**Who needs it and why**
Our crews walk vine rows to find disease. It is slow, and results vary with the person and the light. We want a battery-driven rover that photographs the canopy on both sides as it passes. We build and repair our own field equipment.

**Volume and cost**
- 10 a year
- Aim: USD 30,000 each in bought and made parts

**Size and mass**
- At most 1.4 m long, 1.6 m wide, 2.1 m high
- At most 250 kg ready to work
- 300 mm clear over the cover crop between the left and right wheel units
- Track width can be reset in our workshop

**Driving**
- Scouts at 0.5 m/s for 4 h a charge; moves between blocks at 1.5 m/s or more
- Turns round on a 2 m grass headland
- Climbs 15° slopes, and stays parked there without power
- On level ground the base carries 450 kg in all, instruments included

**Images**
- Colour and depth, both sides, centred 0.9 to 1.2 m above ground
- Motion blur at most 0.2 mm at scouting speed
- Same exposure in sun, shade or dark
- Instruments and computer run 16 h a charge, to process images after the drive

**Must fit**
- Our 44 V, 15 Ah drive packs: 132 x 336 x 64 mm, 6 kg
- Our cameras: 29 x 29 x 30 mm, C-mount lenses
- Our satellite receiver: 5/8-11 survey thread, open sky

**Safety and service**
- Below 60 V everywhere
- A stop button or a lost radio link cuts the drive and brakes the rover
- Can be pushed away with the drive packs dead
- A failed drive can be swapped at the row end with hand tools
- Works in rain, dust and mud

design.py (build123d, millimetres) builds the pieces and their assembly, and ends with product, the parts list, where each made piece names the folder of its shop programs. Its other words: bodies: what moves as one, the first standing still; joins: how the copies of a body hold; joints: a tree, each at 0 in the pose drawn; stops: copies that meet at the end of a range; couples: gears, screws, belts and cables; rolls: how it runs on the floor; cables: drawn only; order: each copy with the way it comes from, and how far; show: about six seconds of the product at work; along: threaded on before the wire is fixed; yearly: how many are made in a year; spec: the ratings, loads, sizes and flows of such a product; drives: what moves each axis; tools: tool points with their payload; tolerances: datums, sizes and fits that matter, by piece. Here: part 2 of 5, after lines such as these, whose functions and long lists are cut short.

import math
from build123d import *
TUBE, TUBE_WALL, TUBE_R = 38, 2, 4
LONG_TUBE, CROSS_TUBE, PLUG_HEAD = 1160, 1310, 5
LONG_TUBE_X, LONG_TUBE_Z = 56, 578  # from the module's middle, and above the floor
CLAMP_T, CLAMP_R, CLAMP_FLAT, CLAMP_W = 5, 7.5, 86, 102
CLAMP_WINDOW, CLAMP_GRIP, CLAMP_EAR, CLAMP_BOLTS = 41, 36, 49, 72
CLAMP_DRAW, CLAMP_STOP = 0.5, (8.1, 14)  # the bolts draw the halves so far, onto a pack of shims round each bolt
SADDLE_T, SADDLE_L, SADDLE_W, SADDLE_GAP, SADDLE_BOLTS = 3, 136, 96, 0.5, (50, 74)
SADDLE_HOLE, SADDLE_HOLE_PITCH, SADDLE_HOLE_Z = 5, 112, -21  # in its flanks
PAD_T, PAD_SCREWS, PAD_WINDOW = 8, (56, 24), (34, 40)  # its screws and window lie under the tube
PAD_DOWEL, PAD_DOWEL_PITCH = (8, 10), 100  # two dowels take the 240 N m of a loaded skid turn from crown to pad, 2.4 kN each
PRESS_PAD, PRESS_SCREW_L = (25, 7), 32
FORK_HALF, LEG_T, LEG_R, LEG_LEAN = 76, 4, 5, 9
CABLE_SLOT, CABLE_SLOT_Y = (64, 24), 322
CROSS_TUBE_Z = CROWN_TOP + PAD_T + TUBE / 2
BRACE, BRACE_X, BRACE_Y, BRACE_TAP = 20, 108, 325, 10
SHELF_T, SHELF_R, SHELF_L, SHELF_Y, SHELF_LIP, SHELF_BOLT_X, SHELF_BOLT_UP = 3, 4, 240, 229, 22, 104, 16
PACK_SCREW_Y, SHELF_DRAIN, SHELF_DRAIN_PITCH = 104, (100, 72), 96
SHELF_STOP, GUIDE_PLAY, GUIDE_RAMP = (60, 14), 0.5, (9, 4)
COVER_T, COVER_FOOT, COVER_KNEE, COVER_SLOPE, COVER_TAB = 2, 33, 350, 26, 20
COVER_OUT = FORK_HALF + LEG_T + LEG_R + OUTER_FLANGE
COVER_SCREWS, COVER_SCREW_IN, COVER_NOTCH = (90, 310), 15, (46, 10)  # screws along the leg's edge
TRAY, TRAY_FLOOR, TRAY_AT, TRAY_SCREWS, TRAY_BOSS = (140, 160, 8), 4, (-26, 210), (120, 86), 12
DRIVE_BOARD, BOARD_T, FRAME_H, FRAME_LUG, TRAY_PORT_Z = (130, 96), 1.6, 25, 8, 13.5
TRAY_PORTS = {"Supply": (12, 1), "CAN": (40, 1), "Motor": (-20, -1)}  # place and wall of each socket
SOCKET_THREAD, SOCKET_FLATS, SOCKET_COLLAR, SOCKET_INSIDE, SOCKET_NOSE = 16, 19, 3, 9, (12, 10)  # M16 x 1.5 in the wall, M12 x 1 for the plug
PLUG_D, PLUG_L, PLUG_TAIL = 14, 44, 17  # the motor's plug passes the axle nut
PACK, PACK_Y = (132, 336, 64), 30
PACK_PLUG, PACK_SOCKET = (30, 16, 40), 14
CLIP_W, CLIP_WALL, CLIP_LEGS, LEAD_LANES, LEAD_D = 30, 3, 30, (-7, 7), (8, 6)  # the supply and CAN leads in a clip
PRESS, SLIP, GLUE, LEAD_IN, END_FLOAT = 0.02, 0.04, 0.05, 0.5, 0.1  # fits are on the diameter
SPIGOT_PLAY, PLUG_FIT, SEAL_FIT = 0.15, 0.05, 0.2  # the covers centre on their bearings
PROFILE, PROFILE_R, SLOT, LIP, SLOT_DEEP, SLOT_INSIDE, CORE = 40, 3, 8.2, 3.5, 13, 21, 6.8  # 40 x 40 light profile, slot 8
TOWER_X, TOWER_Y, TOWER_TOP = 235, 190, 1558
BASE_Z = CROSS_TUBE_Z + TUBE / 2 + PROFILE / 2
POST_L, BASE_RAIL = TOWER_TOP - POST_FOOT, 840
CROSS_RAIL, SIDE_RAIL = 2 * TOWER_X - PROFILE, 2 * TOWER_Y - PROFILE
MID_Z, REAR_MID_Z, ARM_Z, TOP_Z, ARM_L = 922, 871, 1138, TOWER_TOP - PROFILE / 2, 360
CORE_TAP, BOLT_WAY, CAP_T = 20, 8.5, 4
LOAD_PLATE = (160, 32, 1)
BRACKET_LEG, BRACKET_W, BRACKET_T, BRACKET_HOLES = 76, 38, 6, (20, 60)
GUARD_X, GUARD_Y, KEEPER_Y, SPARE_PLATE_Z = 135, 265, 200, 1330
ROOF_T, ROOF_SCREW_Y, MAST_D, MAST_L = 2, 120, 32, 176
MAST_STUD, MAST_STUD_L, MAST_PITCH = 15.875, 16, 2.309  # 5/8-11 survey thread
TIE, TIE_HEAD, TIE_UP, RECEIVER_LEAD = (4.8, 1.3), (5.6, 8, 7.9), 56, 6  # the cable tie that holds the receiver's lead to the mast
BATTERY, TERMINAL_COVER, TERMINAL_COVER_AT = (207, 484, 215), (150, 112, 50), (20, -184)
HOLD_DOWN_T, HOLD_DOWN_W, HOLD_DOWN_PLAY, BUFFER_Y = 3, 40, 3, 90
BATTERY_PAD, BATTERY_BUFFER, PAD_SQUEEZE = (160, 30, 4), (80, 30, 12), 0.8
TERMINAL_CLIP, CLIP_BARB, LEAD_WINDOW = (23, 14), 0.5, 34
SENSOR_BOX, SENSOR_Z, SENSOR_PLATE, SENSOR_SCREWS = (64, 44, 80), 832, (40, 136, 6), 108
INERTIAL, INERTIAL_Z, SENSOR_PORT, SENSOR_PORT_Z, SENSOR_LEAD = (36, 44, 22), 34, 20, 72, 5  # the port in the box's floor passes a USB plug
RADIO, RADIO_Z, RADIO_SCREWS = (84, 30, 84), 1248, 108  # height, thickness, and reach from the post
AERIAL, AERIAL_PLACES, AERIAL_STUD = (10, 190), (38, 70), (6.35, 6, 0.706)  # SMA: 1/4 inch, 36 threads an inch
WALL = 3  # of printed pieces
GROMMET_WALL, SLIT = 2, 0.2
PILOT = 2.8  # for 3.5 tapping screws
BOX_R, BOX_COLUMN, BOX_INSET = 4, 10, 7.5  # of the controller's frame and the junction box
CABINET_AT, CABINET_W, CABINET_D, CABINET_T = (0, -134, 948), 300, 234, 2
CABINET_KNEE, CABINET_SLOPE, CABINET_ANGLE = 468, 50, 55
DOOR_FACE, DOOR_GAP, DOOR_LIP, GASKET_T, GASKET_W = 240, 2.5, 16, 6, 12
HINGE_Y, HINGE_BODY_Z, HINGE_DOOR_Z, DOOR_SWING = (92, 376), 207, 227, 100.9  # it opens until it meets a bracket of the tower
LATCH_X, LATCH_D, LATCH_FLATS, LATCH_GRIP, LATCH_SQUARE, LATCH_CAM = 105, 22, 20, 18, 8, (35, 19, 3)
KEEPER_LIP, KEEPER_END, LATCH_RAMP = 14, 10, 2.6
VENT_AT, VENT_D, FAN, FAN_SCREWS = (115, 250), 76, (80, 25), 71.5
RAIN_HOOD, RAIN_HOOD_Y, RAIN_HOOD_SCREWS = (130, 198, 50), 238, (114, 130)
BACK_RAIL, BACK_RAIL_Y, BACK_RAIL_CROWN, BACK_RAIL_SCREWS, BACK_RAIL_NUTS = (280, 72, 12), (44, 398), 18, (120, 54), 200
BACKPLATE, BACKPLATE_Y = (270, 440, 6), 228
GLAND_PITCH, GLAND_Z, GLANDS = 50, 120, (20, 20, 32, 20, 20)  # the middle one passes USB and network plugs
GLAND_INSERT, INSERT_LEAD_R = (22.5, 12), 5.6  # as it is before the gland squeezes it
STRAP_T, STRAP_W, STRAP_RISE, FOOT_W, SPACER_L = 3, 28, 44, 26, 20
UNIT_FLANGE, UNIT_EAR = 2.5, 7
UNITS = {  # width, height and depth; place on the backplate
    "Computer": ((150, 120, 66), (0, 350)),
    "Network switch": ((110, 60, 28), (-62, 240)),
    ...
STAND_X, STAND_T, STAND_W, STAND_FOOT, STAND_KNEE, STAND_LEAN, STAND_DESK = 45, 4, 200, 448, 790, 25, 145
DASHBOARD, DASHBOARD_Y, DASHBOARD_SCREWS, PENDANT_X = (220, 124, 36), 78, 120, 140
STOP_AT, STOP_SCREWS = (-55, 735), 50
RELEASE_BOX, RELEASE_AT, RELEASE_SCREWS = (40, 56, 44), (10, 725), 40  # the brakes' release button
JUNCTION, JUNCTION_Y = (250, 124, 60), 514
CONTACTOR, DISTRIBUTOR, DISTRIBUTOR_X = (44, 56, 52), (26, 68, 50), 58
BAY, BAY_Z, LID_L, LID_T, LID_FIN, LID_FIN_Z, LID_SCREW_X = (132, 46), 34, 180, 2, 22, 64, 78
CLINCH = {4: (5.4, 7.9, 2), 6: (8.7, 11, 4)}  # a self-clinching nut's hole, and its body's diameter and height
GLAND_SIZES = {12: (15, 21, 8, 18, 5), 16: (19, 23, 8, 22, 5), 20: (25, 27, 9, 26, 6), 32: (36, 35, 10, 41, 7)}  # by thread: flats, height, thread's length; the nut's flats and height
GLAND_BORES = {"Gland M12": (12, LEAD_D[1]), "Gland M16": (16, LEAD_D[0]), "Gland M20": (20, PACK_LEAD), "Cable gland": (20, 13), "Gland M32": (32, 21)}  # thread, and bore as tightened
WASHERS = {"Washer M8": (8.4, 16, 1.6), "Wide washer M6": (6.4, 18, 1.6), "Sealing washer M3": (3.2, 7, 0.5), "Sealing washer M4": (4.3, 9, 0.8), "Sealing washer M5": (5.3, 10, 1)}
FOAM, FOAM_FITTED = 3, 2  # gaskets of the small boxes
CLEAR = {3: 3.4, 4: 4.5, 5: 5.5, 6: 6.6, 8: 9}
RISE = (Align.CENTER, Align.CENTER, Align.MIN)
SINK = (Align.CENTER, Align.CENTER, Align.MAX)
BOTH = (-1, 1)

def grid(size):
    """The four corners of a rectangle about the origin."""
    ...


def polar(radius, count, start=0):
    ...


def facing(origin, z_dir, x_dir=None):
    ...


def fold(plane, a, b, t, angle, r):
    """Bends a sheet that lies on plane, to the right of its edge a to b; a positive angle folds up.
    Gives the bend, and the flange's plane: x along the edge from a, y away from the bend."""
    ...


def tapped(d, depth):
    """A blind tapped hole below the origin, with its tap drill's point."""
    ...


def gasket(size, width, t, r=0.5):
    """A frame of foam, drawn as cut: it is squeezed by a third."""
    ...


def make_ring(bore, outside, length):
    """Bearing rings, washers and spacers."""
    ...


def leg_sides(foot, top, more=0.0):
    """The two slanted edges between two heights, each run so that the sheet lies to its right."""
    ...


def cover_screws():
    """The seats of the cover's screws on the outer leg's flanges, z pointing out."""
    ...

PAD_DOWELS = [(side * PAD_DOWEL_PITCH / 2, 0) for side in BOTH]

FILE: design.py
def make_brace():
    """Ties the legs together, and carries the screws that press the tubes up under the crown."""
    with BuildPart() as brace:
        Box(2 * FORK_HALF, BRACE, BRACE)
        with Locations(*[Plane((side * FORK_HALF, 0, 0), z_dir=(side, 0, 0)) for side in BOTH]):
            add(tapped(8, BRACE_TAP), mode=Mode.SUBTRACT)
        with Locations(*[(side * LONG_TUBE_X, 0) for side in BOTH]):
            Hole(8 / 2)
    return brace.part


def shelf_nuts():
    return [facing((x, y, SHELF_BOLT_UP), (x, 0, 0)) for x, y in grid((2 * FORK_HALF, 2 * SHELF_BOLT_X))]


def make_shelf():
    """A pack slides in from the front, up to the tab at its rear end."""
    half, stop = FORK_HALF - SHELF_T - SHELF_R, PACK[1] / 2 - PACK_Y - SHELF_R
    with BuildPart() as shelf:
        with BuildSketch():
            Rectangle(2 * half, SHELF_L)
            Rectangle(SHELF_STOP[0], stop, align=(Align.CENTER, Align.MIN))
            with Locations((0, -PACK_SCREW_Y), (0, PACK_SCREW_Y)):
                Circle(CLEAR[6] / 2, mode=Mode.SUBTRACT)
            with GridLocations(0, SHELF_DRAIN_PITCH, 1, 2):
                RectangleRounded(*SHELF_DRAIN, 12, mode=Mode.SUBTRACT)
        extrude(amount=SHELF_T)
        for side in BOTH:
            bend, flap = fold(Plane.XY, (side * half, side * SHELF_L / 2), (side * half, -side * SHELF_L / 2), SHELF_T, 90, SHELF_R)
            add(bend)
            with BuildSketch(flap) as lip:
                Rectangle(SHELF_L, SHELF_LIP, align=Align.MIN)
                fillet(lip.vertices().group_by(Axis.Y)[-1], 8)
            extrude(amount=SHELF_T)
        bend, flap = fold(Plane.XY, (-SHELF_STOP[0] / 2, stop), (SHELF_STOP[0] / 2, stop), SHELF_T, 90, SHELF_R)
        add(bend)
        with BuildSketch(flap) as tab:
            Rectangle(*SHELF_STOP, align=Align.MIN)
            fillet(tab.vertices().group_by(Axis.Y)[-1], 4)
        extrude(amount=SHELF_T)
        with Locations(*shelf_nuts()):
            Hole(CLINCH[6][0] / 2, 2 * SHELF_T)
    return shelf.part


def make_pack_guide():
    """Lies on XY against a shelf's lip, round its clinch nuts, and keeps the pack off the screws' ends."""
    with BuildPart() as guide:
        with BuildSketch(Plane.XZ):
            t, (run, drop) = FORK_HALF - SHELF_T - PACK[0] / 2 - GUIDE_PLAY, GUIDE_RAMP
            end = [(SHELF_L / 2, 0), (SHELF_L / 2, t - drop), (SHELF_L / 2 - run, t)]
            Polygon(*end, *[(-x, z) for x, z in end[::-1]], align=None)
        extrude(amount=SHELF_BOLT_UP - SHELF_T - SHELF_R - 0.5, both=True)
        with GridLocations(2 * SHELF_BOLT_X, 0, 2, 1):
            Hole(CLINCH[6][1] / 2 + 0.25)
    return guide.part


COVER_ON_LEG = Location((0, 0, COVER_OUT - FORK_HALF), (0, 180, 0))


def cover_nuts():
    """The same screws where they meet the cover's tabs."""
    return [COVER_ON_LEG.inverse() * seat * Pos(0, 0, -LEG_T) for seat in cover_screws()]


def make_wheel_cover():
    """Its outer face lies on XY; tabs and roof fold up, toward the leg."""
    tab_top, relief = COVER_KNEE - 12, 3
    sides = leg_sides(COVER_FOOT, tab_top, (LEG_R - 2 * COVER_T) / math.cos(math.radians(LEG_LEAN)))
    edge = sides[1][0][0]
    roof = edge + 2 * COVER_T
    shoulder = [(edge - relief, tab_top), (edge - relief, tab_top + relief), (roof, tab_top + relief), (roof, COVER_KNEE)]
    with BuildPart() as cover:
        with BuildSketch():
            Polygon(*sides[0], *[(-x, y) for x, y in shoulder], *shoulder[::-1], *sides[1], align=None)
            with Locations((COVER_NOTCH[0], COVER_FOOT)):
                RectangleRounded(COVER_NOTCH[0], 2 * COVER_NOTCH[1], 3, mode=Mode.SUBTRACT)
        extrude(amount=COVER_T, dir=(0, 0, 1))
        for side in sides:
            bend, flap = fold(Plane.XY, *side, COVER_T, 90, COVER_T)
            add(bend)
            with BuildSketch(flap):
                Rectangle(math.dist(*side), COVER_TAB, align=Align.MIN)
            extrude(amount=COVER_T)
        bend, slope = fold(Plane.XY, (-roof, COVER_KNEE), (roof, COVER_KNEE), COVER_T, 45, COVER_T)
        add(bend)
        with BuildSketch(slope):
            Rectangle(2 * roof, COVER_SLOPE, align=Align.MIN)
        extrude(amount=COVER_T)
        bend, top = fold(slope, (0, COVER_SLOPE), (2 * roof, COVER_SLOPE), COVER_T, 45, COVER_T)
        add(bend)
        with BuildSketch(top):
            Rectangle(2 * roof, COVER_OUT - FORK_HALF - LEG_T - 0.5 - top.origin.Z, align=Align.MIN)
        extrude(amount=COVER_T)
        with Locations(*cover_nuts()):
            Hole(CLINCH[4][0] / 2, 2 * COVER_T)
    return cover.part


def make_pad():
    """The lower half of the cross tube's clamp. It is dowelled to the crown and screwed on from below, bare metal on bare metal."""
    with BuildPart() as pad:
        with BuildSketch():
            RectangleRounded(SADDLE_L, SADDLE_W, 20)
            for d, places in ((8, grid(SADDLE_BOLTS)), (6, grid(PAD_SCREWS)), (PAD_DOWEL[0], PAD_DOWELS)):
                with Locations(*places):
                    Circle(d / 2, mode=Mode.SUBTRACT)
            RectangleRounded(*PAD_WINDOW, 6, mode=Mode.SUBTRACT)
        extrude(amount=PAD_T)
    return pad.part


def make_press_screw():
    """Its swivel pad lies on XY, and spreads the force toward the tube's side walls."""
    d, t = PRESS_PAD
    with BuildPart() as screw:
        Cylinder(d / 2, t, align=SINK)
        chamfer(screw.edges().sort_by(Axis.Z)[0], t / 2)
        Cylinder(8 / 2, t + PRESS_SCREW_L, align=SINK)
        with BuildSketch(Plane.XY.offset(-t - PRESS_SCREW_L)):
            RegularPolygon(2, 6, major_radius=False)
        extrude(amount=5, mode=Mode.SUBTRACT)
    return screw.part


def make_saddle():
    """Its roof bears on the tube at z = 0; the feet stop short of the pad until the screws, at 15 N m, draw them down and so squeeze the tube."""
    half, wall = TUBE / 2 + 0.3 - SADDLE_T, TUBE - SADDLE_GAP - 3 * SADDLE_T
    foot = SADDLE_W / 2 - half - 3 * SADDLE_T
    with BuildPart() as saddle:
        Box(SADDLE_L, 2 * half, SADDLE_T, align=RISE)
        for side in BOTH:
            bend, flank_plane = fold(Plane.XY, (-side * SADDLE_L / 2, side * half), (side * SADDLE_L / 2, side * half), SADDLE_T, -90, SADDLE_T)
            add(bend)
            with BuildSketch(flank_plane):
                Rectangle(SADDLE_L, wall, align=Align.MIN)
            extrude(amount=SADDLE_T)
            bend, flap = fold(flank_plane, (0, wall), (SADDLE_L, wall), SADDLE_T, 90, SADDLE_T)
            add(bend)
            with BuildSketch(flap) as outline:
                Rectangle(SADDLE_L, foot, align=Align.MIN)
                fillet(outline.vertices().group_by(Axis.Y)[-1], 20)
            extrude(amount=SADDLE_T)
        with Locations(*grid(SADDLE_BOLTS)):
            Hole(CLEAR[8] / 2)
        with Locations(Plane.XZ), Locations((0, SADDLE_HOLE_Z)), GridLocations(SADDLE_HOLE_PITCH, 0, 2, 1):
            Hole(SADDLE_HOLE / 2)
    return saddle.part


def make_clamp_half():
    """Two bolting strips beside a tube that runs along x, and two ears that bridge it."""
    strip, rise = (CLAMP_W - CLAMP_WINDOW) / 2, CLAMP_T + CLAMP_R
    with BuildPart() as clamp:
        with BuildSketch():
            with GridLocations(0, CLAMP_W - strip, 1, 2):
                Rectangle(CLAMP_FLAT, strip)
            with Locations(*grid((CLAMP_BOLTS, CLAMP_BOLTS))):
                Circle(CLEAR[8] / 2, mode=Mode.SUBTRACT)
        extrude(amount=CLAMP_T)
        for end in BOTH:
            for start in (CLAMP_W / 2, strip - CLAMP_W / 2)[::-1]:
                bend, ear = fold(Plane.XY, (end * CLAMP_FLAT / 2, end * start), (end * CLAMP_FLAT / 2, end * (start - strip)), CLAMP_T, 90, CLAMP_R)
                add(bend)
            with BuildSketch(ear) as outline:
                Rectangle(CLAMP_W, CLAMP_EAR - rise, align=Align.MIN)
                fillet(outline.vertices().group_by(Axis.Y)[-1], 22)
                with Locations((strip, 0)):
                    Rectangle(CLAMP_WINDOW, CLAMP_GRIP - rise, align=Align.MIN, mode=Mode.SUBTRACT)
                fillet([v for v in outline.vertices() if abs(v.Y - CLAMP_GRIP + rise) < 0.01], 2)
            extrude(amount=CLAMP_T)
    return clamp.part


def clamp_gap(upper_size):
    """Between the halves of a cross clamp, with its bolts finger-tight."""
    return upper_size + TUBE - 2 * CLAMP_GRIP


def make_clamp_stop(upper_size):
    return make_ring(*CLAMP_STOP, clamp_gap(upper_size) - CLAMP_DRAW)


def tube(length):
    with BuildPart() as bar:
        with BuildSketch():
            RectangleRounded(TUBE, TUBE, TUBE_R)
            RectangleRounded(TUBE - 2 * TUBE_WALL, TUBE - 2 * TUBE_WALL, TUBE_R - TUBE_WALL, mode=Mode.SUBTRACT)
        extrude(amount=length / 2, both=True)
    return bar.part


def make_long_tube():
    return tube(LONG_TUBE)


def make_cross_tube():
    return tube(CROSS_TUBE)


def make_tube_plug():
    inside = TUBE - 2 * TUBE_WALL + PLUG_FIT
    with BuildPart() as plug:
        with BuildSketch():
            RectangleRounded(TUBE, TUBE, TUBE_R)
        extrude(amount=PLUG_HEAD)
        chamfer(plug.edges().group_by(Axis.Z)[-1], 1.5)
        with BuildSketch():
            RectangleRounded(inside, inside, TUBE_R - TUBE_WALL + 0.5)
            Rectangle(inside - 5, inside - 5, mode=Mode.SUBTRACT)
        extrude(amount=-13)
    return plug.part


def tray_pocket():
    """The room under the controller board, round four corner bosses."""
    w, h = DRIVE_BOARD[0] + 2, DRIVE_BOARD[1] + 2
    with BuildSketch() as pocket:
        Rectangle(w, h - 2 * TRAY_BOSS)
        Rectangle(w - 2 * TRAY_BOSS, h)
        fillet(pocket.vertices(), 5.5)
    return pocket.sketch


def make_controller_tray():
    with BuildPart() as tray:
        Box(*TRAY, align=RISE)
        extrude(Pos(0, 0, TRAY_FLOOR) * tray_pocket(), TRAY[2], mode=Mode.SUBTRACT)
        with Locations(*grid(TRAY_SCREWS)):
            Hole(CLEAR[3] / 2)
    return tray.part


def box_walls(size, screws):
    """Four walls between two gaskets, with a column for each screw of the lid; the columns' ends set the gasket's squeeze."""
    w, h, deep = size
    with BuildPart() as walls:
        with BuildSketch(Plane.XY.offset(FOAM_FITTED)):
            RectangleRounded(w, h, BOX_R)
            Rectangle(w - 2 * WALL, h - 2 * WALL, mode=Mode.SUBTRACT)
            with Locations(*screws):
                Rectangle(BOX_COLUMN, BOX_COLUMN)
        extrude(amount=deep - FOAM_FITTED)
        with Locations((0, 0, deep + FOAM_FITTED)), Locations(*screws):
            Cylinder(3.5, FOAM_FITTED, align=SINK)
            Cylinder(PILOT / 2, 13, align=SINK, mode=Mode.SUBTRACT)
    return walls.part


def box_lid(size, screws):
    with BuildPart() as lid:
        with BuildSketch():
            RectangleRounded(*size[:2], BOX_R)
            with Locations(*screws):
                Circle(1.9, mode=Mode.SUBTRACT)
        extrude(amount=LID_T)
    return lid.part


FRAME_SCREWS = grid([size - 2 * BOX_INSET for size in TRAY[:2]])
SOCKET_SEATS = {name: facing((x, wall * TRAY[1] / 2, TRAY_PORT_Z), (0, wall, 0), (wall, 0, 0)) for name, (x, wall) in TRAY_PORTS.items()}  # y points to the leg
ELBOW = CABLE_SLOT_Y - TRAY_AT[1] - TRAY[1] / 2 - SOCKET_COLLAR


def make_controller_frame():
    """Its lugs clamp the board to the tray, and its walls carry the sockets; so the board is wired with the lid off."""
    with BuildPart() as frame:
        add(box_walls((*TRAY[:2], FRAME_H), FRAME_SCREWS))
        with Locations(*[(math.copysign(TRAY[0] / 2 - WALL - 6, x), y, FOAM_FITTED) for x, y in grid(TRAY_SCREWS)]):
            Box(13, 10, FRAME_LUG - FOAM_FITTED, align=RISE)
        with Locations((0, 0, BOARD_T)), Locations(*grid(TRAY_SCREWS)):
            Cylinder(4.5, FRAME_LUG - BOARD_T, align=RISE)
            Hole(CLEAR[3] / 2)
        with Locations(*SOCKET_SEATS.values()):
            Hole(SOCKET_THREAD / 2 + 0.2, WALL + 1)
    return frame.part


def make_controller_lid():
    return box_lid(TRAY, FRAME_SCREWS)


def make_controller_gasket():
    return gasket(TRAY[:2], WALL + 0.3, FOAM, BOX_R)


def make_socket():
    """Its collar lies on XY, outside the wall."""
    with BuildPart() as socket:
        with BuildSketch():
            RegularPolygon(SOCKET_FLATS / 2, 6, major_radius=False)
        extrude(amount=SOCKET_COLLAR)
        Cylinder(SOCKET_THREAD / 2, SOCKET_INSIDE, align=SINK)
        Cylinder(SOCKET_NOSE[0] / 2, SOCKET_COLLAR + SOCKET_NOSE[1], align=RISE)
    return socket.part


def make_plug(length, tail=0):
    """Its lock ring lies on XY; an angled one leads its cable off along y."""
    with BuildPart() as plug:
        Cylinder(PLUG_D / 2, length + (PLUG_D / 2 if tail else 0), align=RISE)
        chamfer(plug.edges().sort_by(Axis.Z)[-1], 1)
        if tail:
            with Locations((0, 0, length)):
                Cylinder(PLUG_D / 2 - 1, tail, rotation=(-90, 0, 0), align=RISE)
        Cylinder(SOCKET_NOSE[0] / 2, SOCKET_NOSE[1] + 1, align=RISE, mode=Mode.SUBTRACT)
    return plug.part


def make_gap_pad():
    """Leads the switches' heat to the tray, and so to the leg."""
    with BuildPart() as pad:
        Box(80, 24, TRAY[2] - TRAY_FLOOR + 0.5, align=RISE)
    return pad.part


def oval_grommet(size, t):
    """Solid, for a slot in a wall below XY."""
    with BuildPart() as grommet:
        for z, more, high in ((0, 4, 1.5), (-t, 0, t), (-t - 1.5, 1.4, 1.5)):
            with BuildSketch(Plane.XY.offset(z)):
                SlotOverall(size[0] + more, size[1] + more)
            extrude(amount=high)
    return grommet.part


def make_slot_grommet(slot):
    with BuildPart() as grommet:
        add(oval_grommet(slot, LEG_T))
        with BuildSketch():
            SlotOverall(slot[0] - 2 * GROMMET_WALL, slot[1] - 2 * GROMMET_WALL)
        extrude(amount=2 * LEG_T, both=True, mode=Mode.SUBTRACT)
    return grommet.part


CLIP_EYE = TUBE / 2 + CLIP_WALL + 6


def make_cable_clip():
    """Grips a tube that runs along x; two leads pass beneath it along y."""
    with BuildPart() as clip:
        with Locations((0, 0, -TUBE / 2 - CLIP_WALL)):
            Box(CLIP_W, TUBE + 2 * CLIP_WALL, CLIP_LEGS + CLIP_WALL, align=RISE)
            Box(CLIP_W, 12, 13, align=SINK)
        Box(2 * CLIP_W, TUBE - PLUG_FIT, TUBE, mode=Mode.SUBTRACT)
        for lane, d in zip(LEAD_LANES, LEAD_D):
            with Locations((lane, 0, -CLIP_EYE)):
                Cylinder(d / 2, TUBE, rotation=(90, 0, 0), mode=Mode.SUBTRACT)
    return clip.part


def make_controller_board():
    with BuildPart() as board:
        Box(*DRIVE_BOARD, BOARD_T, align=RISE)
        with Locations(*grid(TRAY_SCREWS)):
            Hole(1.6)
    return board.part


PACK_SCREWS = [(0, PACK_Y + end * PACK_SCREW_Y) for end in BOTH]
PACK_PORT = facing((0, PACK[1] / 2 - PACK_SOCKET, PACK[2] / 2), (0, 1, 0), (1, 0, 0))


def make_traction_pack():
    with BuildPart() as pack:
        Box(*PACK, align=RISE)
        fillet(pack.edges().filter_by(Axis.Z), 14)
        chamfer(pack.edges().group_by(Axis.Z)[-1], 4)
        chamfer(pack.edges().group_by(Axis.Z)[0], 2)
        with Locations((0, -PACK[1] / 2, PACK[2] / 2)):
            Box(80, 10, 36, mode=Mode.SUBTRACT)  # hand hold
        with Locations(*PACK_SCREWS):
            Cylinder(3, 12, align=RISE, mode=Mode.SUBTRACT)
        with Locations(PACK_PORT):
            add(make_pack_plug(0), mode=Mode.SUBTRACT)
            with Locations((40, 0, PACK_SOCKET)):
                Cylinder(7, 2, align=RISE)  # on/off button
    return pack.part


def make_pack_plug(tight=PRESS):
    """Two bevels key it."""
    with BuildPart() as plug:
        with BuildSketch() as face:
            Rectangle(PACK_PLUG[0] + tight, PACK_PLUG[1] + tight)
            chamfer(face.vertices().group_by(Axis.X)[0], 4)
        extrude(amount=PACK_PLUG[2])
    return plug.part


# ================================================================ tower
def profile_section():
    face, floor = PROFILE / 2, PROFILE / 2 - SLOT_DEEP
    half = [(face + 1, SLOT / 2), (face - LIP, SLOT / 2), (face - LIP, SLOT_INSIDE / 2), (SLOT_INSIDE / 2 + 1.4, SLOT_INSIDE / 2), (floor, floor - 1.4)]
    with BuildSketch() as section:
        RectangleRounded(PROFILE, PROFILE, PROFILE_R)
        Circle(CORE / 2, mode=Mode.SUBTRACT)
        with PolarLocations(0, 4):
            Polygon(*half, *[(x, -y) for x, y in half[::-1]], align=None, mode=Mode.SUBTRACT)
        with GridLocations(30.4, 30.4, 2, 2):
            Rectangle(6.4, 6.4, mode=Mode.SUBTRACT)
    return section.sketch


# Length, the places of cross holes (along y), and the ends whose core is tapped M8.
PROFILES = {
    "Base rail": (BASE_RAIL, (-TOWER_Y, TOWER_Y), ()),
    "Post": (POST_L, (), BOTH),
    "Cross rail": (CROSS_RAIL, (), ()),
    "Side rail": (SIDE_RAIL, (), ()),
    "Mast rail": (SIDE_RAIL, (0,), ()),
    "Arm": (ARM_L, (), (1,)),
    "Stop rail": (2 * GUARD_X + PROFILE, (-GUARD_X, GUARD_X), ()),
    "Guard rail": (2 * GUARD_Y + PROFILE, (-GUARD_Y, GUARD_Y), ()),
}


def profile(name):
    length, holes, ends = PROFILES[name]
    with BuildPart() as bar:
        extrude(profile_section(), length / 2, both=True)
        for z in holes:
            with Locations((0, 0, z)):
                Cylinder(BOLT_WAY / 2, PROFILE, rotation=(90, 0, 0), mode=Mode.SUBTRACT)
        for end in ends:
            with Locations((0, 0, end * length / 2)):
                Cylinder(8 / 2, 2 * CORE_TAP, mode=Mode.SUBTRACT)
    return bar.part


def make_base_rail():
    return profile("Base rail")


def make_post():
    return profile("Post")


def make_cross_rail():
    return profile("Cross rail")


def make_side_rail():
    return profile("Side rail")


def make_mast_rail():
    return profile("Mast rail")


def make_arm():
    return profile("Arm")


def make_stop_rail():
    return profile("Stop rail")


def make_guard_rail():
    return profile("Guard rail")


def make_angle_bracket():
    """Its corner lies on z, with legs along +x and +y."""
    with BuildPart() as bracket:
        with BuildSketch():
            Rectangle(BRACKET_LEG, BRACKET_T, align=Align.MIN)
            Rectangle(BRACKET_T, BRACKET_LEG, align=Align.MIN)
        extrude(amount=BRACKET_W / 2, both=True)
        with Locations(*bracket_seats(0), *bracket_seats(1)):
            Hole(CLEAR[8] / 2, BRACKET_T + 1)
    return bracket.part


def bracket_seats(leg_index):
    """The two screw seats of one leg, z pointing into the angle and x along the leg."""
    along, normal = (Vector(1, 0, 0), Vector(0, 1, 0))[::1 - 2 * leg_index]
    return [Plane(along * s + normal * BRACKET_T, x_dir=along, z_dir=normal).location for s in BRACKET_HOLES]


def make_joining_plate():
    with BuildPart() as plate:
        with BuildSketch():
            RectangleRounded(2 * PROFILE - 2, BRACKET_W, 2)
            with GridLocations(PROFILE, 0, 2, 1):
                Circle(CLEAR[8] / 2, mode=Mode.SUBTRACT)
        extrude(amount=BRACKET_T)
    return plate.part


NUT_THREADS = {"Double slot nut": (8, (0, BRACKET_HOLES[1] - BRACKET_HOLES[0])), "Slot nut M8": (8, (0,)), "Slot nut M6": (6, (0,))}
NUT_T, NUT_RIB, NUT_END = 5, 1.2, 10


def make_slot_nut(name):
    """Its shoulders bear under the slot's lips at z = 0; the slot runs along x."""
    d, spots = NUT_THREADS[name]
    with BuildPart() as nut:
        with Locations((spots[-1] / 2, 0)):
            Box(spots[-1] + 2 * NUT_END, 14, NUT_T, align=SINK)
            Box(spots[-1] + 2 * NUT_END, 7.8, NUT_RIB, align=RISE)
        with Locations(*[(x, 0) for x in spots]):
            Hole(d / 2)
    return nut.part


def make_end_cap():
    with BuildPart() as cap:
        with BuildSketch():
            RectangleRounded(PROFILE, PROFILE, PROFILE_R)
        extrude(amount=CAP_T)
        chamfer(cap.edges().group_by(Axis.Z)[-1], 1)
        Cylinder((CORE + PLUG_FIT) / 2, 8, align=SINK)
    return cap.part


def make_load_plate():
    """Stuck to the outside of a base rail. The brakes hold the loaded rover on 10.5 degrees only, so it allows added loads on level ground alone."""
    with BuildPart() as plate:
        with BuildSketch():
            RectangleRounded(*LOAD_PLATE[:2], 3)
        extrude(amount=LOAD_PLATE[2])
    return plate.part


def make_roof():
    with BuildPart() as roof:
        with BuildSketch():
            RectangleRounded(2 * TOWER_X + PROFILE, 2 * TOWER_Y + PROFILE, PROFILE_R)
            with Locations((0, 0), *grid((2 * TOWER_X, 2 * TOWER_Y))):
                Circle(CLEAR[8] / 2, mode=Mode.SUBTRACT)
            with GridLocations(0, 2 * ROOF_SCREW_Y, 1, 2):
                Circle(CLEAR[6] / 2, mode=Mode.SUBTRACT)
        extrude(amount=ROOF_T)
    return roof.part


MAST = [(MAST_STUD / 2 - 1.5, MAST_L + MAST_STUD_L + 4), (MAST_STUD / 2, MAST_L + MAST_STUD_L + 2.5), (MAST_STUD / 2, MAST_L), (MAST_D / 2 - 1, MAST_L), (MAST_D / 2, MAST_L - 1)]


def make_mast():
    with BuildPart() as mast:
        with BuildSketch(Plane.XZ):
            Polygon((0, MAST[0][1]), *MAST, (MAST_D / 2, 0), (0, 0), align=None)
        revolve(axis=Axis.Z)
        add(tapped(8, CORE_TAP), rotation=(180, 0, 0), mode=Mode.SUBTRACT)
    return mast.part


TIED_LEAD_X = (MAST_D + RECEIVER_LEAD) / 2 + 0.1


def make_cable_tie():
    """Drawn round the mast, and round the receiver's lead on its +x side."""
    width, t = TIE
    with BuildPart() as tie:
        with BuildSketch() as loop:
            Circle(MAST_D / 2 + t)
            with Locations((TIED_LEAD_X, 0)):
                Circle(RECEIVER_LEAD / 2 + t)
            make_hull()
        extrude(amount=width / 2, both=True)
        with BuildSketch():
            offset(loop.sketch, -t)
        extrude(amount=width / 2, both=True, mode=Mode.SUBTRACT)
        with Locations((TIED_LEAD_X + RECEIVER_LEAD / 2 + t / 2, 0)):
            Box(*TIE_HEAD, align=(Align.MIN, Align.CENTER, Align.CENTER))
    return tie.part


RECEIVER_SEAM, RECEIVER_TOP, RECEIVER_W, RECEIVER_R, AERIAL_X = 102, 145, 112, 40, 46


def make_receiver_body():
    with BuildPart() as body:
        for z, w, r in ((0, 58, 24), (10, 70, 28), (30, 78, 30), (36, 102, 36), (58, RECEIVER_W, RECEIVER_R), (RECEIVER_SEAM, RECEIVER_W, RECEIVER_R)):
            with BuildSketch(Plane.XY.offset(z)):
                RectangleRounded(w, w, r)
        loft(ruled=True)
        with Locations((0, 0, 74)), PolarLocations(RECEIVER_W / 2, 4), GridLocations(0, 24, 1, 2):
            Box(5, 4, 32, mode=Mode.SUBTRACT)  # grip slots
        with Locations((-AERIAL_X, 0, 40)):
            Cylinder(6, 22, align=SINK)
            Cone(3, 4.5, 176, align=SINK)  # correction aerial
        with Locations((AERIAL_X, 0, 40)):
            Cylinder(5, 30, align=SINK)  # data plug
        Cylinder(MAST_STUD / 2, MAST_STUD_L + 7, align=RISE, mode=Mode.SUBTRACT)
    return body.part


def make_receiver_cap():
    with BuildPart() as cap:
        for z, w in ((RECEIVER_SEAM, RECEIVER_W - 2), (RECEIVER_TOP - 12, RECEIVER_W - 10), (RECEIVER_TOP - 4, RECEIVER_W - 26), (RECEIVER_TOP, RECEIVER_W - 64)):
            with BuildSketch(Plane.XY.offset(z)):
                RectangleRounded(w, w, w * RECEIVER_R / RECEIVER_W)
        loft(ruled=True)
    return cap.part


TERMINAL_PITCH, TERMINAL_POST, TERMINAL_HEAD = 80, (18, 14), (13, 8)  # diameter and height
TERMINALS = [(TERMINAL_COVER_AT[0] + side * TERMINAL_PITCH / 2, TERMINAL_COVER_AT[1]) for side in BOTH]


def make_payload_battery():
    w, length, h = BATTERY
    with BuildPart() as battery:
        Box(w - 6, length - 6, h, align=RISE)
        with Locations((0, 0, h)):
            Box(w, length, 30, align=SINK)  # lid
        fillet(battery.edges().filter_by(Axis.Z), 6)
        with Locations((0, 0, 20)):
            with GridLocations(30, 0, 6, 1):
                Box(5, length, h - 40, align=RISE)
            with GridLocations(0, 60, 1, 7):
                Box(w, 5, h - 40, align=RISE)
        with Locations(*[(x, y, h) for x, y in TERMINALS]):
            Cylinder(TERMINAL_POST[0] / 2, TERMINAL_POST[1], align=RISE)
            Cylinder(TERMINAL_HEAD[0] / 2, TERMINAL_POST[1] + TERMINAL_HEAD[1], align=RISE)
    return battery.part


def make_terminal_cover():
    """Two clips snap round the terminal screws. It is open behind, and slides off forward under the rail, leaving the leads."""
    w, length, h = TERMINAL_COVER
    head = TERMINAL_HEAD[0]
    with BuildPart() as cover:
        Box(w, length, h, align=RISE)
        fillet(cover.edges().filter_by(Axis.Z), 3)
        Box(w - 2 * WALL, length - 2 * WALL, h - WALL, align=RISE, mode=Mode.SUBTRACT)
        with Locations((0, 0, TERMINAL_POST[1] + 1)), GridLocations(TERMINAL_PITCH, 0, 2, 1):
            Box(*TERMINAL_CLIP, h - WALL - TERMINAL_POST[1], align=RISE)
            Box(head - 2 * CLIP_BARB, head, h - 2 * WALL - TERMINAL_POST[1], align=(Align.CENTER, Align.MIN, Align.MIN), mode=Mode.SUBTRACT)
            Box(head / 2, 2 * head, h - 2 * WALL - TERMINAL_POST[1], align=RISE, mode=Mode.SUBTRACT)
            Cylinder(head / 2 + 0.1, h - 2 * WALL - TERMINAL_POST[1], align=RISE, mode=Mode.SUBTRACT)
        with Locations((0, 0, h)), GridLocations(16, 0, 8, 1):
            Box(6, length - 16, 2, mode=Mode.SUBTRACT)
        with Locations((TERMINAL_PITCH / 2 + head, head / 2 + 1)):
            Box(w, length, LEAD_WINDOW, align=(Align.MAX, Align.MIN, Align.MIN), mode=Mode.SUBTRACT)
    return cover.part


BATTERY_Z, STOP_Z, GUARD_Z = LONG_TUBE_Z + 1.5 * TUBE, BASE_Z + PROFILE, BASE_Z + 2 * PROFILE
HOLD_DOWN_Z = BATTERY_Z + BATTERY[2] + BATTERY_PAD[2] - PAD_SQUEEZE
HOLD_DOWN_DROP = HOLD_DOWN_Z - GUARD_Z - PROFILE / 2
HOLD_DOWN_SCREWS = [(side * GUARD_X, 0) for side in BOTH]


def make_battery_strap():
    """A hat over the battery, whose roof presses a rubber pad at z = 0; its feet are screwed to the guard rails."""
    t = HOLD_DOWN_T
    half, wall = BATTERY[0] / 2 + HOLD_DOWN_PLAY - t, HOLD_DOWN_DROP - 3 * t
    with BuildPart() as strap:
        Box(2 * half, HOLD_DOWN_W, t, align=RISE)
        for side in BOTH:
            bend, flank_plane = fold(Plane.XY, (side * half, side * HOLD_DOWN_W / 2), (side * half, -side * HOLD_DOWN_W / 2), t, -90, t)
            add(bend)
            with BuildSketch(flank_plane):
                Rectangle(HOLD_DOWN_W, wall, align=Align.MIN)
            extrude(amount=t)
            bend, flap = fold(flank_plane, (0, wall), (HOLD_DOWN_W, wall), t, 90, t)
            add(bend)
            with BuildSketch(flap) as foot:
                Rectangle(HOLD_DOWN_W, GUARD_X + PROFILE / 2 - half - 4 * t, align=Align.MIN)
                fillet(foot.vertices().group_by(Axis.Y)[-1], 6)
            extrude(amount=t)
        with Locations(*HOLD_DOWN_SCREWS):
            Hole(CLEAR[6] / 2)
    return strap.part


def make_rubber(size):
    with BuildPart() as rubber:
        Box(*size, align=RISE)
        chamfer(rubber.edges().filter_by(Axis.X).group_by(Axis.Z)[-1], size[2] / 2)
    return rubber.part


EAR_T = 6
BUS_BOX, BUS_BOX_SCREWS, ISOLATOR, ISOLATOR_SCREWS = (122, 62, 40), 146, (56, 56, 34), 78


def ears(pitch):
    """A foot with two M6 holes along x."""
    with BuildPart() as foot:
        with BuildSketch():
            SlotCenterToCenter(pitch, 18)
            with GridLocations(pitch, 0, 2, 1):
                Circle(CLEAR[6] / 2, mode=Mode.SUBTRACT)
        extrude(amount=EAR_T)
    return foot.part

def make_bus_box():
    with BuildPart() as box:
        Box(*BUS_BOX, align=RISE)
        fillet(box.edges().filter_by(Axis.Z), 6)
        chamfer(box.edges().group_by(Axis.Z)[-1], 3)
        with Locations((0, 0, BUS_BOX[2])):
            Box(BUS_BOX[0] - 24, BUS_BOX[1] - 20, 2, mode=Mode.SUBTRACT)
        add(ears(BUS_BOX_SCREWS))
    return box.part


AERIAL_SEATS = [facing((RADIO[0] / 2, 0, z), (1, 0, 0)) for z in AERIAL_PLACES]
RADIO_PORTS = [(4 - RADIO[0] / 2, 0, z) for z in (60, 38)]  # for its supply and its network lead


def make_radio():
    """Its ears lie on XY against a post, x up; the aerials stand on top, and the leads leave below."""
    with BuildPart() as radio:
        Box(*RADIO, align=RISE)
        fillet(radio.edges().filter_by(Axis.X).group_by(Axis.Z)[-1], 5)
        with Locations(*[(0, side * RADIO[1] / 2, 14) for side in BOTH]):
            Box(RADIO[0], 3, 8, mode=Mode.SUBTRACT)  # groove beside the foot
        add(ears(RADIO_SCREWS))
        with Locations(*AERIAL_SEATS):
            Cylinder(AERIAL_STUD[0] / 2, AERIAL_STUD[1], align=RISE)
        with Locations(*RADIO_PORTS):
            Box(8, 8, 14, align=(Align.MAX, Align.CENTER, Align.CENTER), mode=Mode.SUBTRACT)
    return radio.part


def make_aerial():
    d, length = AERIAL
    with BuildPart() as aerial:
        with BuildSketch(Plane.XZ):
            Polygon((0, 0), (d / 2, 0), (d / 2, length / 2), (d / 2 - 1.5, length * 0.6), (d / 2 - 2.5, length), (0, length), align=None)
        revolve(axis=Axis.Z)
        Cylinder(AERIAL_STUD[0] / 2, AERIAL_STUD[1] + 1, align=RISE, mode=Mode.SUBTRACT)
    return aerial.part


def make_isolator_body():
    with BuildPart() as body:
        Box(*ISOLATOR, align=RISE)
        fillet(body.edges().filter_by(Axis.Z), 12)
        add(ears(ISOLATOR_SCREWS))
    return body.part


def make_isolator_knob():
    with BuildPart() as knob:
        with Locations((0, 0, ISOLATOR[2])):
            Cylinder(14, 16, align=RISE)
        with Locations((0, 0, ISOLATOR[2] + 16)):
            Cylinder(21, 18, align=RISE)
        fillet(knob.edges().sort_by(Axis.Z)[-1], 6)
    return knob.part


SENSOR_LID_SCREWS = [(side * (SENSOR_BOX[0] / 2 - 6), SENSOR_PLATE[2] + SENSOR_BOX[2] / 2 + side * (SENSOR_BOX[2] / 2 - 6)) for side in BOTH]  # x and z
SENSOR_LID_H = 9


def make_sensor_box():
    """Its plate lies on XY against the post, y up."""
    w, h, deep = SENSOR_BOX
    plate = SENSOR_PLATE[2]
    with BuildPart() as box:
        Box(*SENSOR_PLATE, align=RISE)
        with Locations((0, 0, plate)):
            Box(w, h, deep, align=RISE)
        with Locations((0, WALL, plate + WALL)):
            Box(w - 2 * WALL, h, deep - 2 * WALL, align=RISE, mode=Mode.SUBTRACT)
        for x in (-SENSOR_PLATE[0] / 2, SENSOR_PLATE[0] / 2 - 4):
            with BuildSketch(Plane.YZ.offset(x)):
                Polygon((-h / 2, plate), (-h / 2, plate + 44), (2 - SENSOR_PLATE[1] / 2, plate), align=None)
            extrude(amount=4, dir=(1, 0, 0))
        with Locations(*[Plane((x, h / 2, z), z_dir=(0, 1, 0)) for x, z in SENSOR_LID_SCREWS]):
            Box(9, 9, h - 1, align=SINK)
            Cylinder(PILOT / 2, 14, align=SINK, mode=Mode.SUBTRACT)
        with GridLocations(0, SENSOR_SCREWS, 1, 2):
            Hole(CLEAR[6] / 2, plate + 1)
        with Locations((0, -h / 2, SENSOR_PORT_Z)):
            Cylinder(SENSOR_PORT / 2, 3 * WALL, rotation=(90, 0, 0), mode=Mode.SUBTRACT)
    return box.part


def make_sensor_grommet():
    """Slit, so that it goes round the lead once the plug has passed."""
    r, hole = SENSOR_LEAD / 2, SENSOR_PORT / 2
    with BuildPart() as grommet:
        with BuildSketch(Plane.XZ):
            Polygon((r, 2), (hole + 2, 2), (hole + 2, 0), (hole, 0), (hole, -WALL), (hole + 0.7, -WALL), (hole, -WALL - 2), (r, -WALL - 2), align=None)
        revolve(axis=Axis.Z)
        Box(SENSOR_PORT, SLIT, 4 * WALL, align=(Align.MIN, Align.CENTER, Align.CENTER), mode=Mode.SUBTRACT)
    return grommet.part


def make_sensor_lid():
    """Lies on XY, with y toward the post."""
    w, _, deep = SENSOR_BOX
    with BuildPart() as lid:
        with Locations((0, -SENSOR_PLATE[2] - deep / 2 - 2.25)):
            Box(w + 6, deep + 3.5, SENSOR_LID_H, align=RISE)
            chamfer(lid.edges().group_by(Axis.Z)[-1], 1.5)
            Cylinder(7, SENSOR_LID_H + 7, align=RISE)
            with Locations((0, 0, SENSOR_LID_H + 7)):
                Cylinder(12, 6, align=RISE)
        with Locations(*[(x, -z, SENSOR_LID_H) for x, z in SENSOR_LID_SCREWS]):
            CounterBoreHole(1.9, 3.6, SENSOR_LID_H - WALL)
    return lid.part


def make_inertial_unit():
    with BuildPart() as unit:
        Box(*INERTIAL, align=RISE)
        fillet(unit.edges().filter_by(Axis.Z), 4)
    return unit.part


# ================================================================ cabinet
CABINET_HALF = CABINET_W / 2 - CABINET_T
CABINET_H = CABINET_KNEE + 2 * CABINET_T * (1 + math.sin(math.radians(CABINET_ANGLE)) - math.cos(math.radians(90 - CABINET_ANGLE))) + CABINET_SLOPE * math.cos(math.radians(CABINET_ANGLE))
BACK_SCREWS = [(k * BACK_RAIL_SCREWS[0], y + side * BACK_RAIL_SCREWS[1] / 2) for y in BACK_RAIL_Y for k in (-1, 0, 1) for side in BOTH]
GLAND_X = [(k - (len(GLANDS) - 1) / 2) * GLAND_PITCH for k in range(len(GLANDS))]
INSERT_LEADS = dict(zip(("supply", "network", "receiver", "inertial"), zip((4, 5, RECEIVER_LEAD, SENSOR_LEAD), polar(INSERT_LEAD_R, 4, -45)[::-1])))  # size and place in the middle gland
FAN_HOLES = [(VENT_AT[0] + side * FAN_SCREWS / 2, VENT_AT[1] + side * FAN_SCREWS / 2) for side in BOTH]
RAIN_HOOD_BOSSES = [(x, y - 10) for x, y in grid(RAIN_HOOD_SCREWS)]
HINGE_NUTS = [(HINGE_BODY_Z, y) for y in HINGE_Y]


def make_cabinet_shell():
    """Floor, back, slope and roof in one strip."""
    t, width = CABINET_T, 2 * CABINET_HALF
    with BuildPart() as shell:
        with BuildSketch():
            with Locations((-CABINET_HALF, 2 * t)):
                Rectangle(width, CABINET_KNEE - 2 * t, align=Align.MIN)
            with Locations(*BACK_SCREWS):
                Circle(CLEAR[5] / 2, mode=Mode.SUBTRACT)
        extrude(amount=t)
        bend, floor = fold(Plane.XY, (CABINET_HALF, 2 * t), (-CABINET_HALF, 2 * t), t, 90, t)
        add(bend)
        with BuildSketch(floor):
            Rectangle(width, CABINET_D - 2 * t, align=Align.MIN)
            for x, d in zip(GLAND_X, GLANDS):
                with Locations((CABINET_HALF + x, GLAND_Z - 2 * t)):
                    Circle(d / 2 + 0.2, mode=Mode.SUBTRACT)
        extrude(amount=t)
        bend, slope = fold(Plane.XY, (-CABINET_HALF, CABINET_KNEE), (CABINET_HALF, CABINET_KNEE), t, CABINET_ANGLE, t)
        add(bend)
        with BuildSketch(slope):
            Rectangle(width, CABINET_SLOPE, align=Align.MIN)
        extrude(amount=t)
        bend, roof = fold(slope, (0, CABINET_SLOPE), (width, CABINET_SLOPE), t, 90 - CABINET_ANGLE, t)
        add(bend)
        with BuildSketch(roof):
            Rectangle(width, CABINET_D - roof.origin.Z, align=Align.MIN)
        extrude(amount=t)
    return shell.part


def make_cabinet_side():
    """x is the cabinet's depth."""
    knee = CABINET_KNEE + 2 * CABINET_T * math.tan(math.radians(CABINET_ANGLE / 2))
    with BuildPart() as side:
        with BuildSketch() as outline:
            Polygon((0, 0), (CABINET_D, 0), (CABINET_D, CABINET_H), ((CABINET_H - knee) * math.tan(math.radians(CABINET_ANGLE)), CABINET_H), (0, knee), align=None)
            fillet(outline.vertices().sort_by(Axis.X)[:3], 2 * CABINET_T)
            for d, spots in ((VENT_D, [VENT_AT]), (CLEAR[4], FAN_HOLES), (3.8, [(VENT_AT[0] + x, RAIN_HOOD_Y + y) for x, y in RAIN_HOOD_BOSSES]), (CLINCH[4][0], HINGE_NUTS)):
                with Locations(*spots):
                    Circle(d / 2, mode=Mode.SUBTRACT)
        extrude(amount=CABINET_T)
    return side.part


DOOR_FLAT = (CABINET_W + 2 * (DOOR_GAP - CABINET_T), round(CABINET_H) + 2 * (DOOR_GAP - CABINET_T))
DOOR_SIDE = DOOR_FLAT[0] / 2 + 2 * CABINET_T


def door_nuts():
    return [facing((-DOOR_SIDE, y - CABINET_H / 2, DOOR_FACE - HINGE_DOOR_Z), (-1, 0, 0)) for y in HINGE_Y]


def make_door():
    w, h = DOOR_FLAT
    corners = [(-w / 2, -h / 2), (-w / 2, h / 2), (w / 2, h / 2), (w / 2, -h / 2)]
    with BuildPart() as door:
        Box(w, h, CABINET_T, align=RISE)
        for a, b in zip(corners, corners[1:] + corners[:1]):
            inset = (Vector(b) - Vector(a)).normalized() * CABINET_T / 2
            bend, flap = fold(Plane.XY, Vector(a) + inset, Vector(b) - inset, CABINET_T, 90, CABINET_T)
            add(bend)
            with BuildSketch(flap):
                Rectangle(math.dist(a, b) - CABINET_T, DOOR_LIP, align=Align.MIN)
            extrude(amount=CABINET_T)
        with Locations(*door_nuts()):
            Hole(CLINCH[4][0] / 2, 2 * CABINET_T)
        extrude(Pos(LATCH_X, 0) * latch_barrel(0.3), CABINET_T, mode=Mode.SUBTRACT)
    return door.part


def make_door_gasket():
    return gasket(DOOR_FLAT, GASKET_W, GASKET_T)


# A hinge lies on the cabinet's side at z = 0, with x toward the door; the door's rim stands DOOR_STEP higher.
DOOR_STEP, LEAF_TOP, LEAF_W, KNUCKLE_R = DOOR_SIDE - CABINET_W / 2, 8.5, 32, 3.5
HINGE_SPAN, HINGE_PIN = HINGE_DOOR_Z - HINGE_BODY_Z, (9, 0, 10)


def make_hinge_body():
    with BuildPart() as body:
        with Locations((HINGE_PIN[0], 0)):
            Box(20, LEAF_W, LEAF_TOP, align=(Align.MAX, Align.CENTER, Align.MIN))
        with Locations(Location(HINGE_PIN, (90, 0, 0))):
            Cylinder(KNUCKLE_R, LEAF_W)
            Cylinder(KNUCKLE_R + 0.4, LEAF_W / 2 + 0.2, mode=Mode.SUBTRACT)
            Cylinder(1.5, LEAF_W)
        Hole(CLEAR[4] / 2)
    return body.part


def make_hinge_leaf():
    x, _, z = HINGE_PIN
    with BuildPart() as leaf:
        with Locations((x + KNUCKLE_R + 0.5, 0, DOOR_STEP)):
            Box(16, LEAF_W, LEAF_TOP - DOOR_STEP, align=(Align.MIN, Align.CENTER, Align.MIN))
        with Locations((x + 1, 0, LEAF_TOP - 1.5)):
            Box(5, LEAF_W / 2, z - LEAF_TOP + 1.5, align=(Align.MIN, Align.CENTER, Align.MIN))
        with Locations(Location(HINGE_PIN, (90, 0, 0))):
            Cylinder(KNUCKLE_R, LEAF_W / 2)
            Cylinder(1.55, LEAF_W, mode=Mode.SUBTRACT)
        with Locations((HINGE_SPAN, 0)):
            Hole(CLEAR[4] / 2)
    return leaf.part


# The latch stands on the door's face at z = 0; shut, its cam points along x.
def latch_barrel(play=0.0):
    with BuildSketch() as barrel:
        Circle((LATCH_D + play) / 2)
        Rectangle(2 * LATCH_D, LATCH_FLATS + play, mode=Mode.INTERSECT)
    return barrel.sketch


def make_latch_body():
    with BuildPart() as body:
        Cylinder(14, 4, align=RISE)
        extrude(latch_barrel(), -LATCH_GRIP + 0.1)
        Hole(6.03)
    return body.part


def make_latch_spindle():
    with BuildPart() as spindle:
        with Locations((0, 0, 4.05)):
            Cylinder(10, 6, align=RISE)
            Box(44, 7, 20, align=RISE)
            fillet(spindle.edges().filter_by(Axis.Y).group_by(Axis.Z)[-1], 8)
            Cylinder(6, LATCH_GRIP + 4.05, align=SINK)
        with Locations((0, 0, 0.2 - LATCH_GRIP - LATCH_CAM[2])):
            Box(LATCH_SQUARE, LATCH_SQUARE, LATCH_CAM[2], align=RISE)
            Cylinder(5 / 2, 10, align=RISE, mode=Mode.SUBTRACT)
    return spindle.part


def make_latch_cam():
    reach, width, t = LATCH_CAM
    with BuildPart() as cam:
        with BuildSketch():
            with Locations((-width / 2, 0)):
                RectangleRounded(reach + width / 2, width, 6, align=(Align.MIN, Align.CENTER))
        extrude(amount=t - LATCH_RAMP)
        extrude(cam.faces().sort_by(Axis.Z)[-1], LATCH_RAMP, taper=55)  # rides up on the keeper, and draws the door onto its gasket
        Box(LATCH_SQUARE + 0.06, LATCH_SQUARE + 0.06, 3 * t, mode=Mode.SUBTRACT)
    return cam.part


KEEPER_NUTS = [(0, y) for y in HINGE_Y]


def make_latch_keeper():
    """Lies on XY inside the wall, with x toward the door; its lip folds inward. The wall's wider holes let it be set."""
    low, high = HINGE_Y[0] - KEEPER_END, HINGE_Y[1] + KEEPER_END
    knee = DOOR_FACE - LATCH_GRIP - HINGE_BODY_Z - CABINET_T
    with BuildPart() as keeper:
        with BuildSketch():
            with Locations((-KEEPER_END, low)):
                Rectangle(KEEPER_END + knee, high - low, align=Align.MIN)
            with Locations(*KEEPER_NUTS):
                Circle(CLINCH[4][0] / 2, mode=Mode.SUBTRACT)
        extrude(amount=CABINET_T)
        bend, flap = fold(Plane.XY, (knee, high), (knee, low), CABINET_T, 90, CABINET_T)
        add(bend)
        with BuildSketch(flap) as lip:
            Rectangle(high - low, KEEPER_LIP, align=Align.MIN)
            fillet(lip.vertices().group_by(Axis.Y)[-1], 5)
        extrude(amount=CABINET_T)
    return keeper.part


def make_back_rail():
    """A hat section; its crown's outer face lies on XY and the brims fold up, toward the cabinet."""
    length, width, high = BACK_RAIL
    t, half = CABINET_T, BACK_RAIL_CROWN / 2
    with BuildPart() as rail:
        Box(length, BACK_RAIL_CROWN, t, align=RISE)
        for side in BOTH:
            bend, web = fold(Plane.XY, (-side * length / 2, side * half), (side * length / 2, side * half), t, 90, t)
            add(bend)
            with BuildSketch(web):
                Rectangle(length, high - 4 * t, align=Align.MIN)
            extrude(amount=t)
            bend, brim = fold(web, (0, high - 4 * t), (length, high - 4 * t), t, -90, t)
            add(bend)
            with BuildSketch(brim):
                Rectangle(length, width / 2 - half - 3 * t, align=Align.MIN)
            extrude(amount=t)
        with GridLocations(*BACK_RAIL_SCREWS, 3, 2):
            Hole(CLEAR[5] / 2)
        with GridLocations(BACK_RAIL_NUTS, 0, 2, 1):
            Hole(CLINCH[6][0] / 2)
    return rail.part


def unit_screws(size, at, upright=False):
    reach = size[upright] / 2 + UNIT_EAR
    return [(at[0], at[1] + side * reach) if upright else (at[0] + side * reach, at[1]) for side in BOTH]


BACKPLATE_TAPS = {5: BACK_SCREWS, 4: [spot for unit in UNITS.values() for spot in unit_screws(*unit)]}


def make_backplate():
    with BuildPart() as plate:
        with BuildSketch():
            with Locations((0, BACKPLATE_Y)):
                RectangleRounded(*BACKPLATE[:2], 5)
            for d, spots in BACKPLATE_TAPS.items():
                with Locations(*spots):
                    Circle(d / 2, mode=Mode.SUBTRACT)
        extrude(amount=BACKPLATE[2])
    return plate.part


def sockets(size):
    """The floors of a unit's sockets, along the lower edge of its face."""
    count = max(1, size[0] // 18)
    return [((k - (count - 1) / 2) * 16, 12 - size[1] / 2, size[2] - 5) for k in range(count)]


def make_unit(size, upright=False, fins=0):
    """A bought box with two screw ears and a row of sockets or terminals."""
    w, h, deep = size
    with BuildPart() as unit:
        Box(w, h, deep, align=RISE)
        fillet(unit.edges().filter_by(Axis.Z), 3)
        Box(*((16, h + 4 * UNIT_EAR - 2) if upright else (w + 4 * UNIT_EAR - 2, 16)), UNIT_FLANGE, align=RISE)
        with Locations(*unit_screws(size, (0, 0), upright)):
            Hole(CLEAR[4] / 2)
        with Locations(*sockets(size)):
            Box(13, 12, deep, align=RISE, mode=Mode.SUBTRACT)
        if fins:
            with Locations((0, 24, deep)), GridLocations((w - 10) / fins, 0, fins, 1):
                Box((w - 10) / fins / 2, h, deep / 3, mode=Mode.SUBTRACT)
    return unit.part


def make_fan():
    side, deep = FAN
    with BuildPart() as fan:
        with BuildSketch():
            RectangleRounded(side, side, 4)
            Circle(VENT_D / 2, mode=Mode.SUBTRACT)
            Circle(17)
            with PolarLocations(VENT_D / 4 + 4, 7):
                Rectangle(VENT_D / 2 - 5, 5, rotation=20)
            with Locations(*grid((FAN_SCREWS, FAN_SCREWS))):
                Circle(4 / 2, mode=Mode.SUBTRACT)
        extrude(amount=deep)
    return fan.part


def make_rain_hood():
    """Its open side lies on XY against the cabinet, y up; air passes under its lower edge."""
    w, h, deep = RAIN_HOOD
    with BuildPart() as hood:
        with BuildSketch(Plane.YZ):
            Polygon((-h / 2, 0), (h / 2, 0), (h / 2 - 24, deep), (-h / 2, deep), align=None)
        extrude(amount=w / 2, both=True)
        with BuildSketch(Plane.YZ):
            Polygon((-h / 2, 0), (h / 2 - WALL - 1, 0), (h / 2 - 24 - WALL, deep - WALL), (-h / 2, deep - WALL), align=None)
        extrude(amount=w / 2 - WALL, both=True, mode=Mode.SUBTRACT)
        with Locations(*RAIN_HOOD_BOSSES):
            Box(12, 10, 16, align=RISE)
            Cylinder(PILOT / 2, 13, align=RISE, mode=Mode.SUBTRACT)
        with Locations((0, 2 - h / 2, 0)), GridLocations(9, 0, 13, 1):
            Box(2, 4, deep - 1, align=RISE)  # grille
    return hood.part


def make_filter_mat():
    """Lies between a rain hood's grille and its lower bosses."""
    w, h, deep = RAIN_HOOD
    with BuildPart() as mat:
        with Locations((0, 4 - h / 2)):
            Box(w - 2 * WALL, 15, deep - WALL, align=(Align.CENTER, Align.MIN, Align.MIN))
    return mat.part


def make_gland(name):
    d, bore = GLAND_BORES[name]
    flats, high, shank, _, _ = GLAND_SIZES[d]
    with BuildPart() as gland:
        Cylinder(d / 2, shank, align=SINK)
        with BuildSketch():
            RegularPolygon(flats / 2, 6, major_radius=False)
        extrude(amount=5)
        Cylinder(flats / 2 - 0.5, high, align=RISE)
        fillet(gland.edges().sort_by(Axis.Z)[-1], d / 6)
        Hole(bore / 2)
    return gland.part


def make_gland_nut(d):
    return make_nut(d, *GLAND_SIZES[d][3:])


def make_gland_insert():
    """Each hole is slit to the edge, so that it goes round its lead once the plugs have passed the empty gland."""
    d, length = GLAND_INSERT
    with BuildPart() as insert:
        with BuildSketch():
            Circle(d / 2)
            for lead, (x, y) in INSERT_LEADS.values():
                with Locations((x, y)):
                    Circle(lead / 2, mode=Mode.SUBTRACT)
                    Rectangle(d, SLIT, math.degrees(math.atan2(y, x)), (Align.MIN, Align.CENTER), Mode.SUBTRACT)
        extrude(amount=length)
    return insert.part


STRAP_L = math.hypot(TOWER_X - BACK_RAIL_NUTS / 2, STRAP_RISE)
RAIL_LIFT = BACK_RAIL[2] + WASHERS["Sealing washer M5"][2]
RAIL_FACE_Y = CABINET_AT[1] - RAIL_LIFT
FOOT_HOLES = (RAIL_FACE_Y + TOWER_Y, CABINET_AT[2] + BACK_RAIL_Y[0] - MID_Z - PROFILE / 2)  # from the foot's heel: along the rail's top, and upward


def make_strap():
    with BuildPart() as strap:
        with BuildSketch():
            with Locations((STRAP_L / 2, 0)):
                SlotCenterToCenter(STRAP_L, STRAP_W)
            with Locations((0, 0), (STRAP_L, 0)):
                Circle(CLEAR[6] / 2, mode=Mode.SUBTRACT)
        extrude(amount=STRAP_T)
    return strap.part


def make_cabinet_foot():
    along, up = FOOT_HOLES
    heel = along - 2 * STRAP_T - 1
    with BuildPart() as foot:
        with BuildSketch() as sole:
            with Locations((0, heel)):
                Rectangle(FOOT_W, heel + FOOT_W / 2, align=(Align.CENTER, Align.MAX))
            fillet(sole.vertices().group_by(Axis.Y)[0], 6)
            Circle(CLEAR[6] / 2, mode=Mode.SUBTRACT)
        extrude(amount=STRAP_T)
        bend, flap = fold(Plane.XY, (-FOOT_W / 2, heel), (FOOT_W / 2, heel), STRAP_T, 90, STRAP_T + 1)
        add(bend)
        with BuildSketch(flap) as upright:
            Rectangle(FOOT_W, up - flap.origin.Z + FOOT_W / 2, align=Align.MIN)
            fillet(upright.vertices().group_by(Axis.Y)[-1], 6)
            with Locations((FOOT_W / 2, up - flap.origin.Z)):
                Circle(CLEAR[6] / 2, mode=Mode.SUBTRACT)
        extrude(amount=STRAP_T)
    return foot.part


# ================================================================ controls
DESK_BEND, DESK = fold(Plane.XY, (-STAND_W / 2, STAND_KNEE), (STAND_W / 2, STAND_KNEE), STAND_T, -STAND_LEAN, LEG_R)
STAND_TAPS = [spot for size, x in ((DISTRIBUTOR, -DISTRIBUTOR_X), (CONTACTOR, 0), (DISTRIBUTOR, DISTRIBUTOR_X)) for spot in unit_screws(size, (x, JUNCTION_Y), True)]
STAND_CLAMP = [(CLEAR[d], [(x, CROSS_TUBE_Z + y) for x, y in grid(size)]) for d, size in ((8, SADDLE_BOLTS), (6, PAD_SCREWS))]
STOP_HOLES = [(STOP_AT[0] + side * STOP_SCREWS / 2, STOP_AT[1]) for side in BOTH]
RELEASE_HOLES = [(RELEASE_AT[0], RELEASE_AT[1] + end * RELEASE_SCREWS / 2) for end in BOTH]
JUNCTION_SCREWS = [(k * (JUNCTION[0] / 2 - BOX_INSET), end * (JUNCTION[1] / 2 - BOX_INSET)) for k in (-1, 0, 1) for end in BOTH]
JUNCTION_HOLES = [(x, JUNCTION_Y + y) for x, y in JUNCTION_SCREWS]


def make_stand():
    """Carries the dashboard and both buttons above the rear tube, and is the floor of the junction box below it."""
    with BuildPart() as stand:
        with BuildSketch():
            with Locations((0, STAND_FOOT)):
                Rectangle(STAND_W, STAND_KNEE - STAND_FOOT, align=(Align.CENTER, Align.MIN))
            with Locations((0, JUNCTION_Y)):
                RectangleRounded(JUNCTION[0] + 8, 2 * (JUNCTION_Y - STAND_FOOT), 5)
            for d, spots in (*STAND_CLAMP, (4, STAND_TAPS), (CLEAR[4], STOP_HOLES + RELEASE_HOLES), (4, JUNCTION_HOLES)):
                with Locations(*spots):
                    Circle(d / 2, mode=Mode.SUBTRACT)
        extrude(amount=STAND_T)
        add(DESK_BEND)
        with BuildSketch(DESK) as desk:
            wing = STAND_W / 2 + PENDANT_X + 24
            Polygon((0, 0), (STAND_W, 0), (STAND_W, 14), (wing, 30), (wing, STAND_DESK - 30), (STAND_W, STAND_DESK - 10), (0, STAND_DESK - 10), align=None)
            fillet(desk.vertices().filter_by(lambda v: v.Y > 20), 10)
            with Locations(*[(STAND_W / 2 + side * DASHBOARD_SCREWS / 2, DASHBOARD_Y) for side in BOTH]):
                Circle(CLEAR[6] / 2, mode=Mode.SUBTRACT)
        extrude(amount=STAND_T)
    return stand.part


def side_ports(*ports):
    return [facing((side * JUNCTION[0] / 2, y, z), (side, 0, 0)) for side in BOTH for y, z in ports]
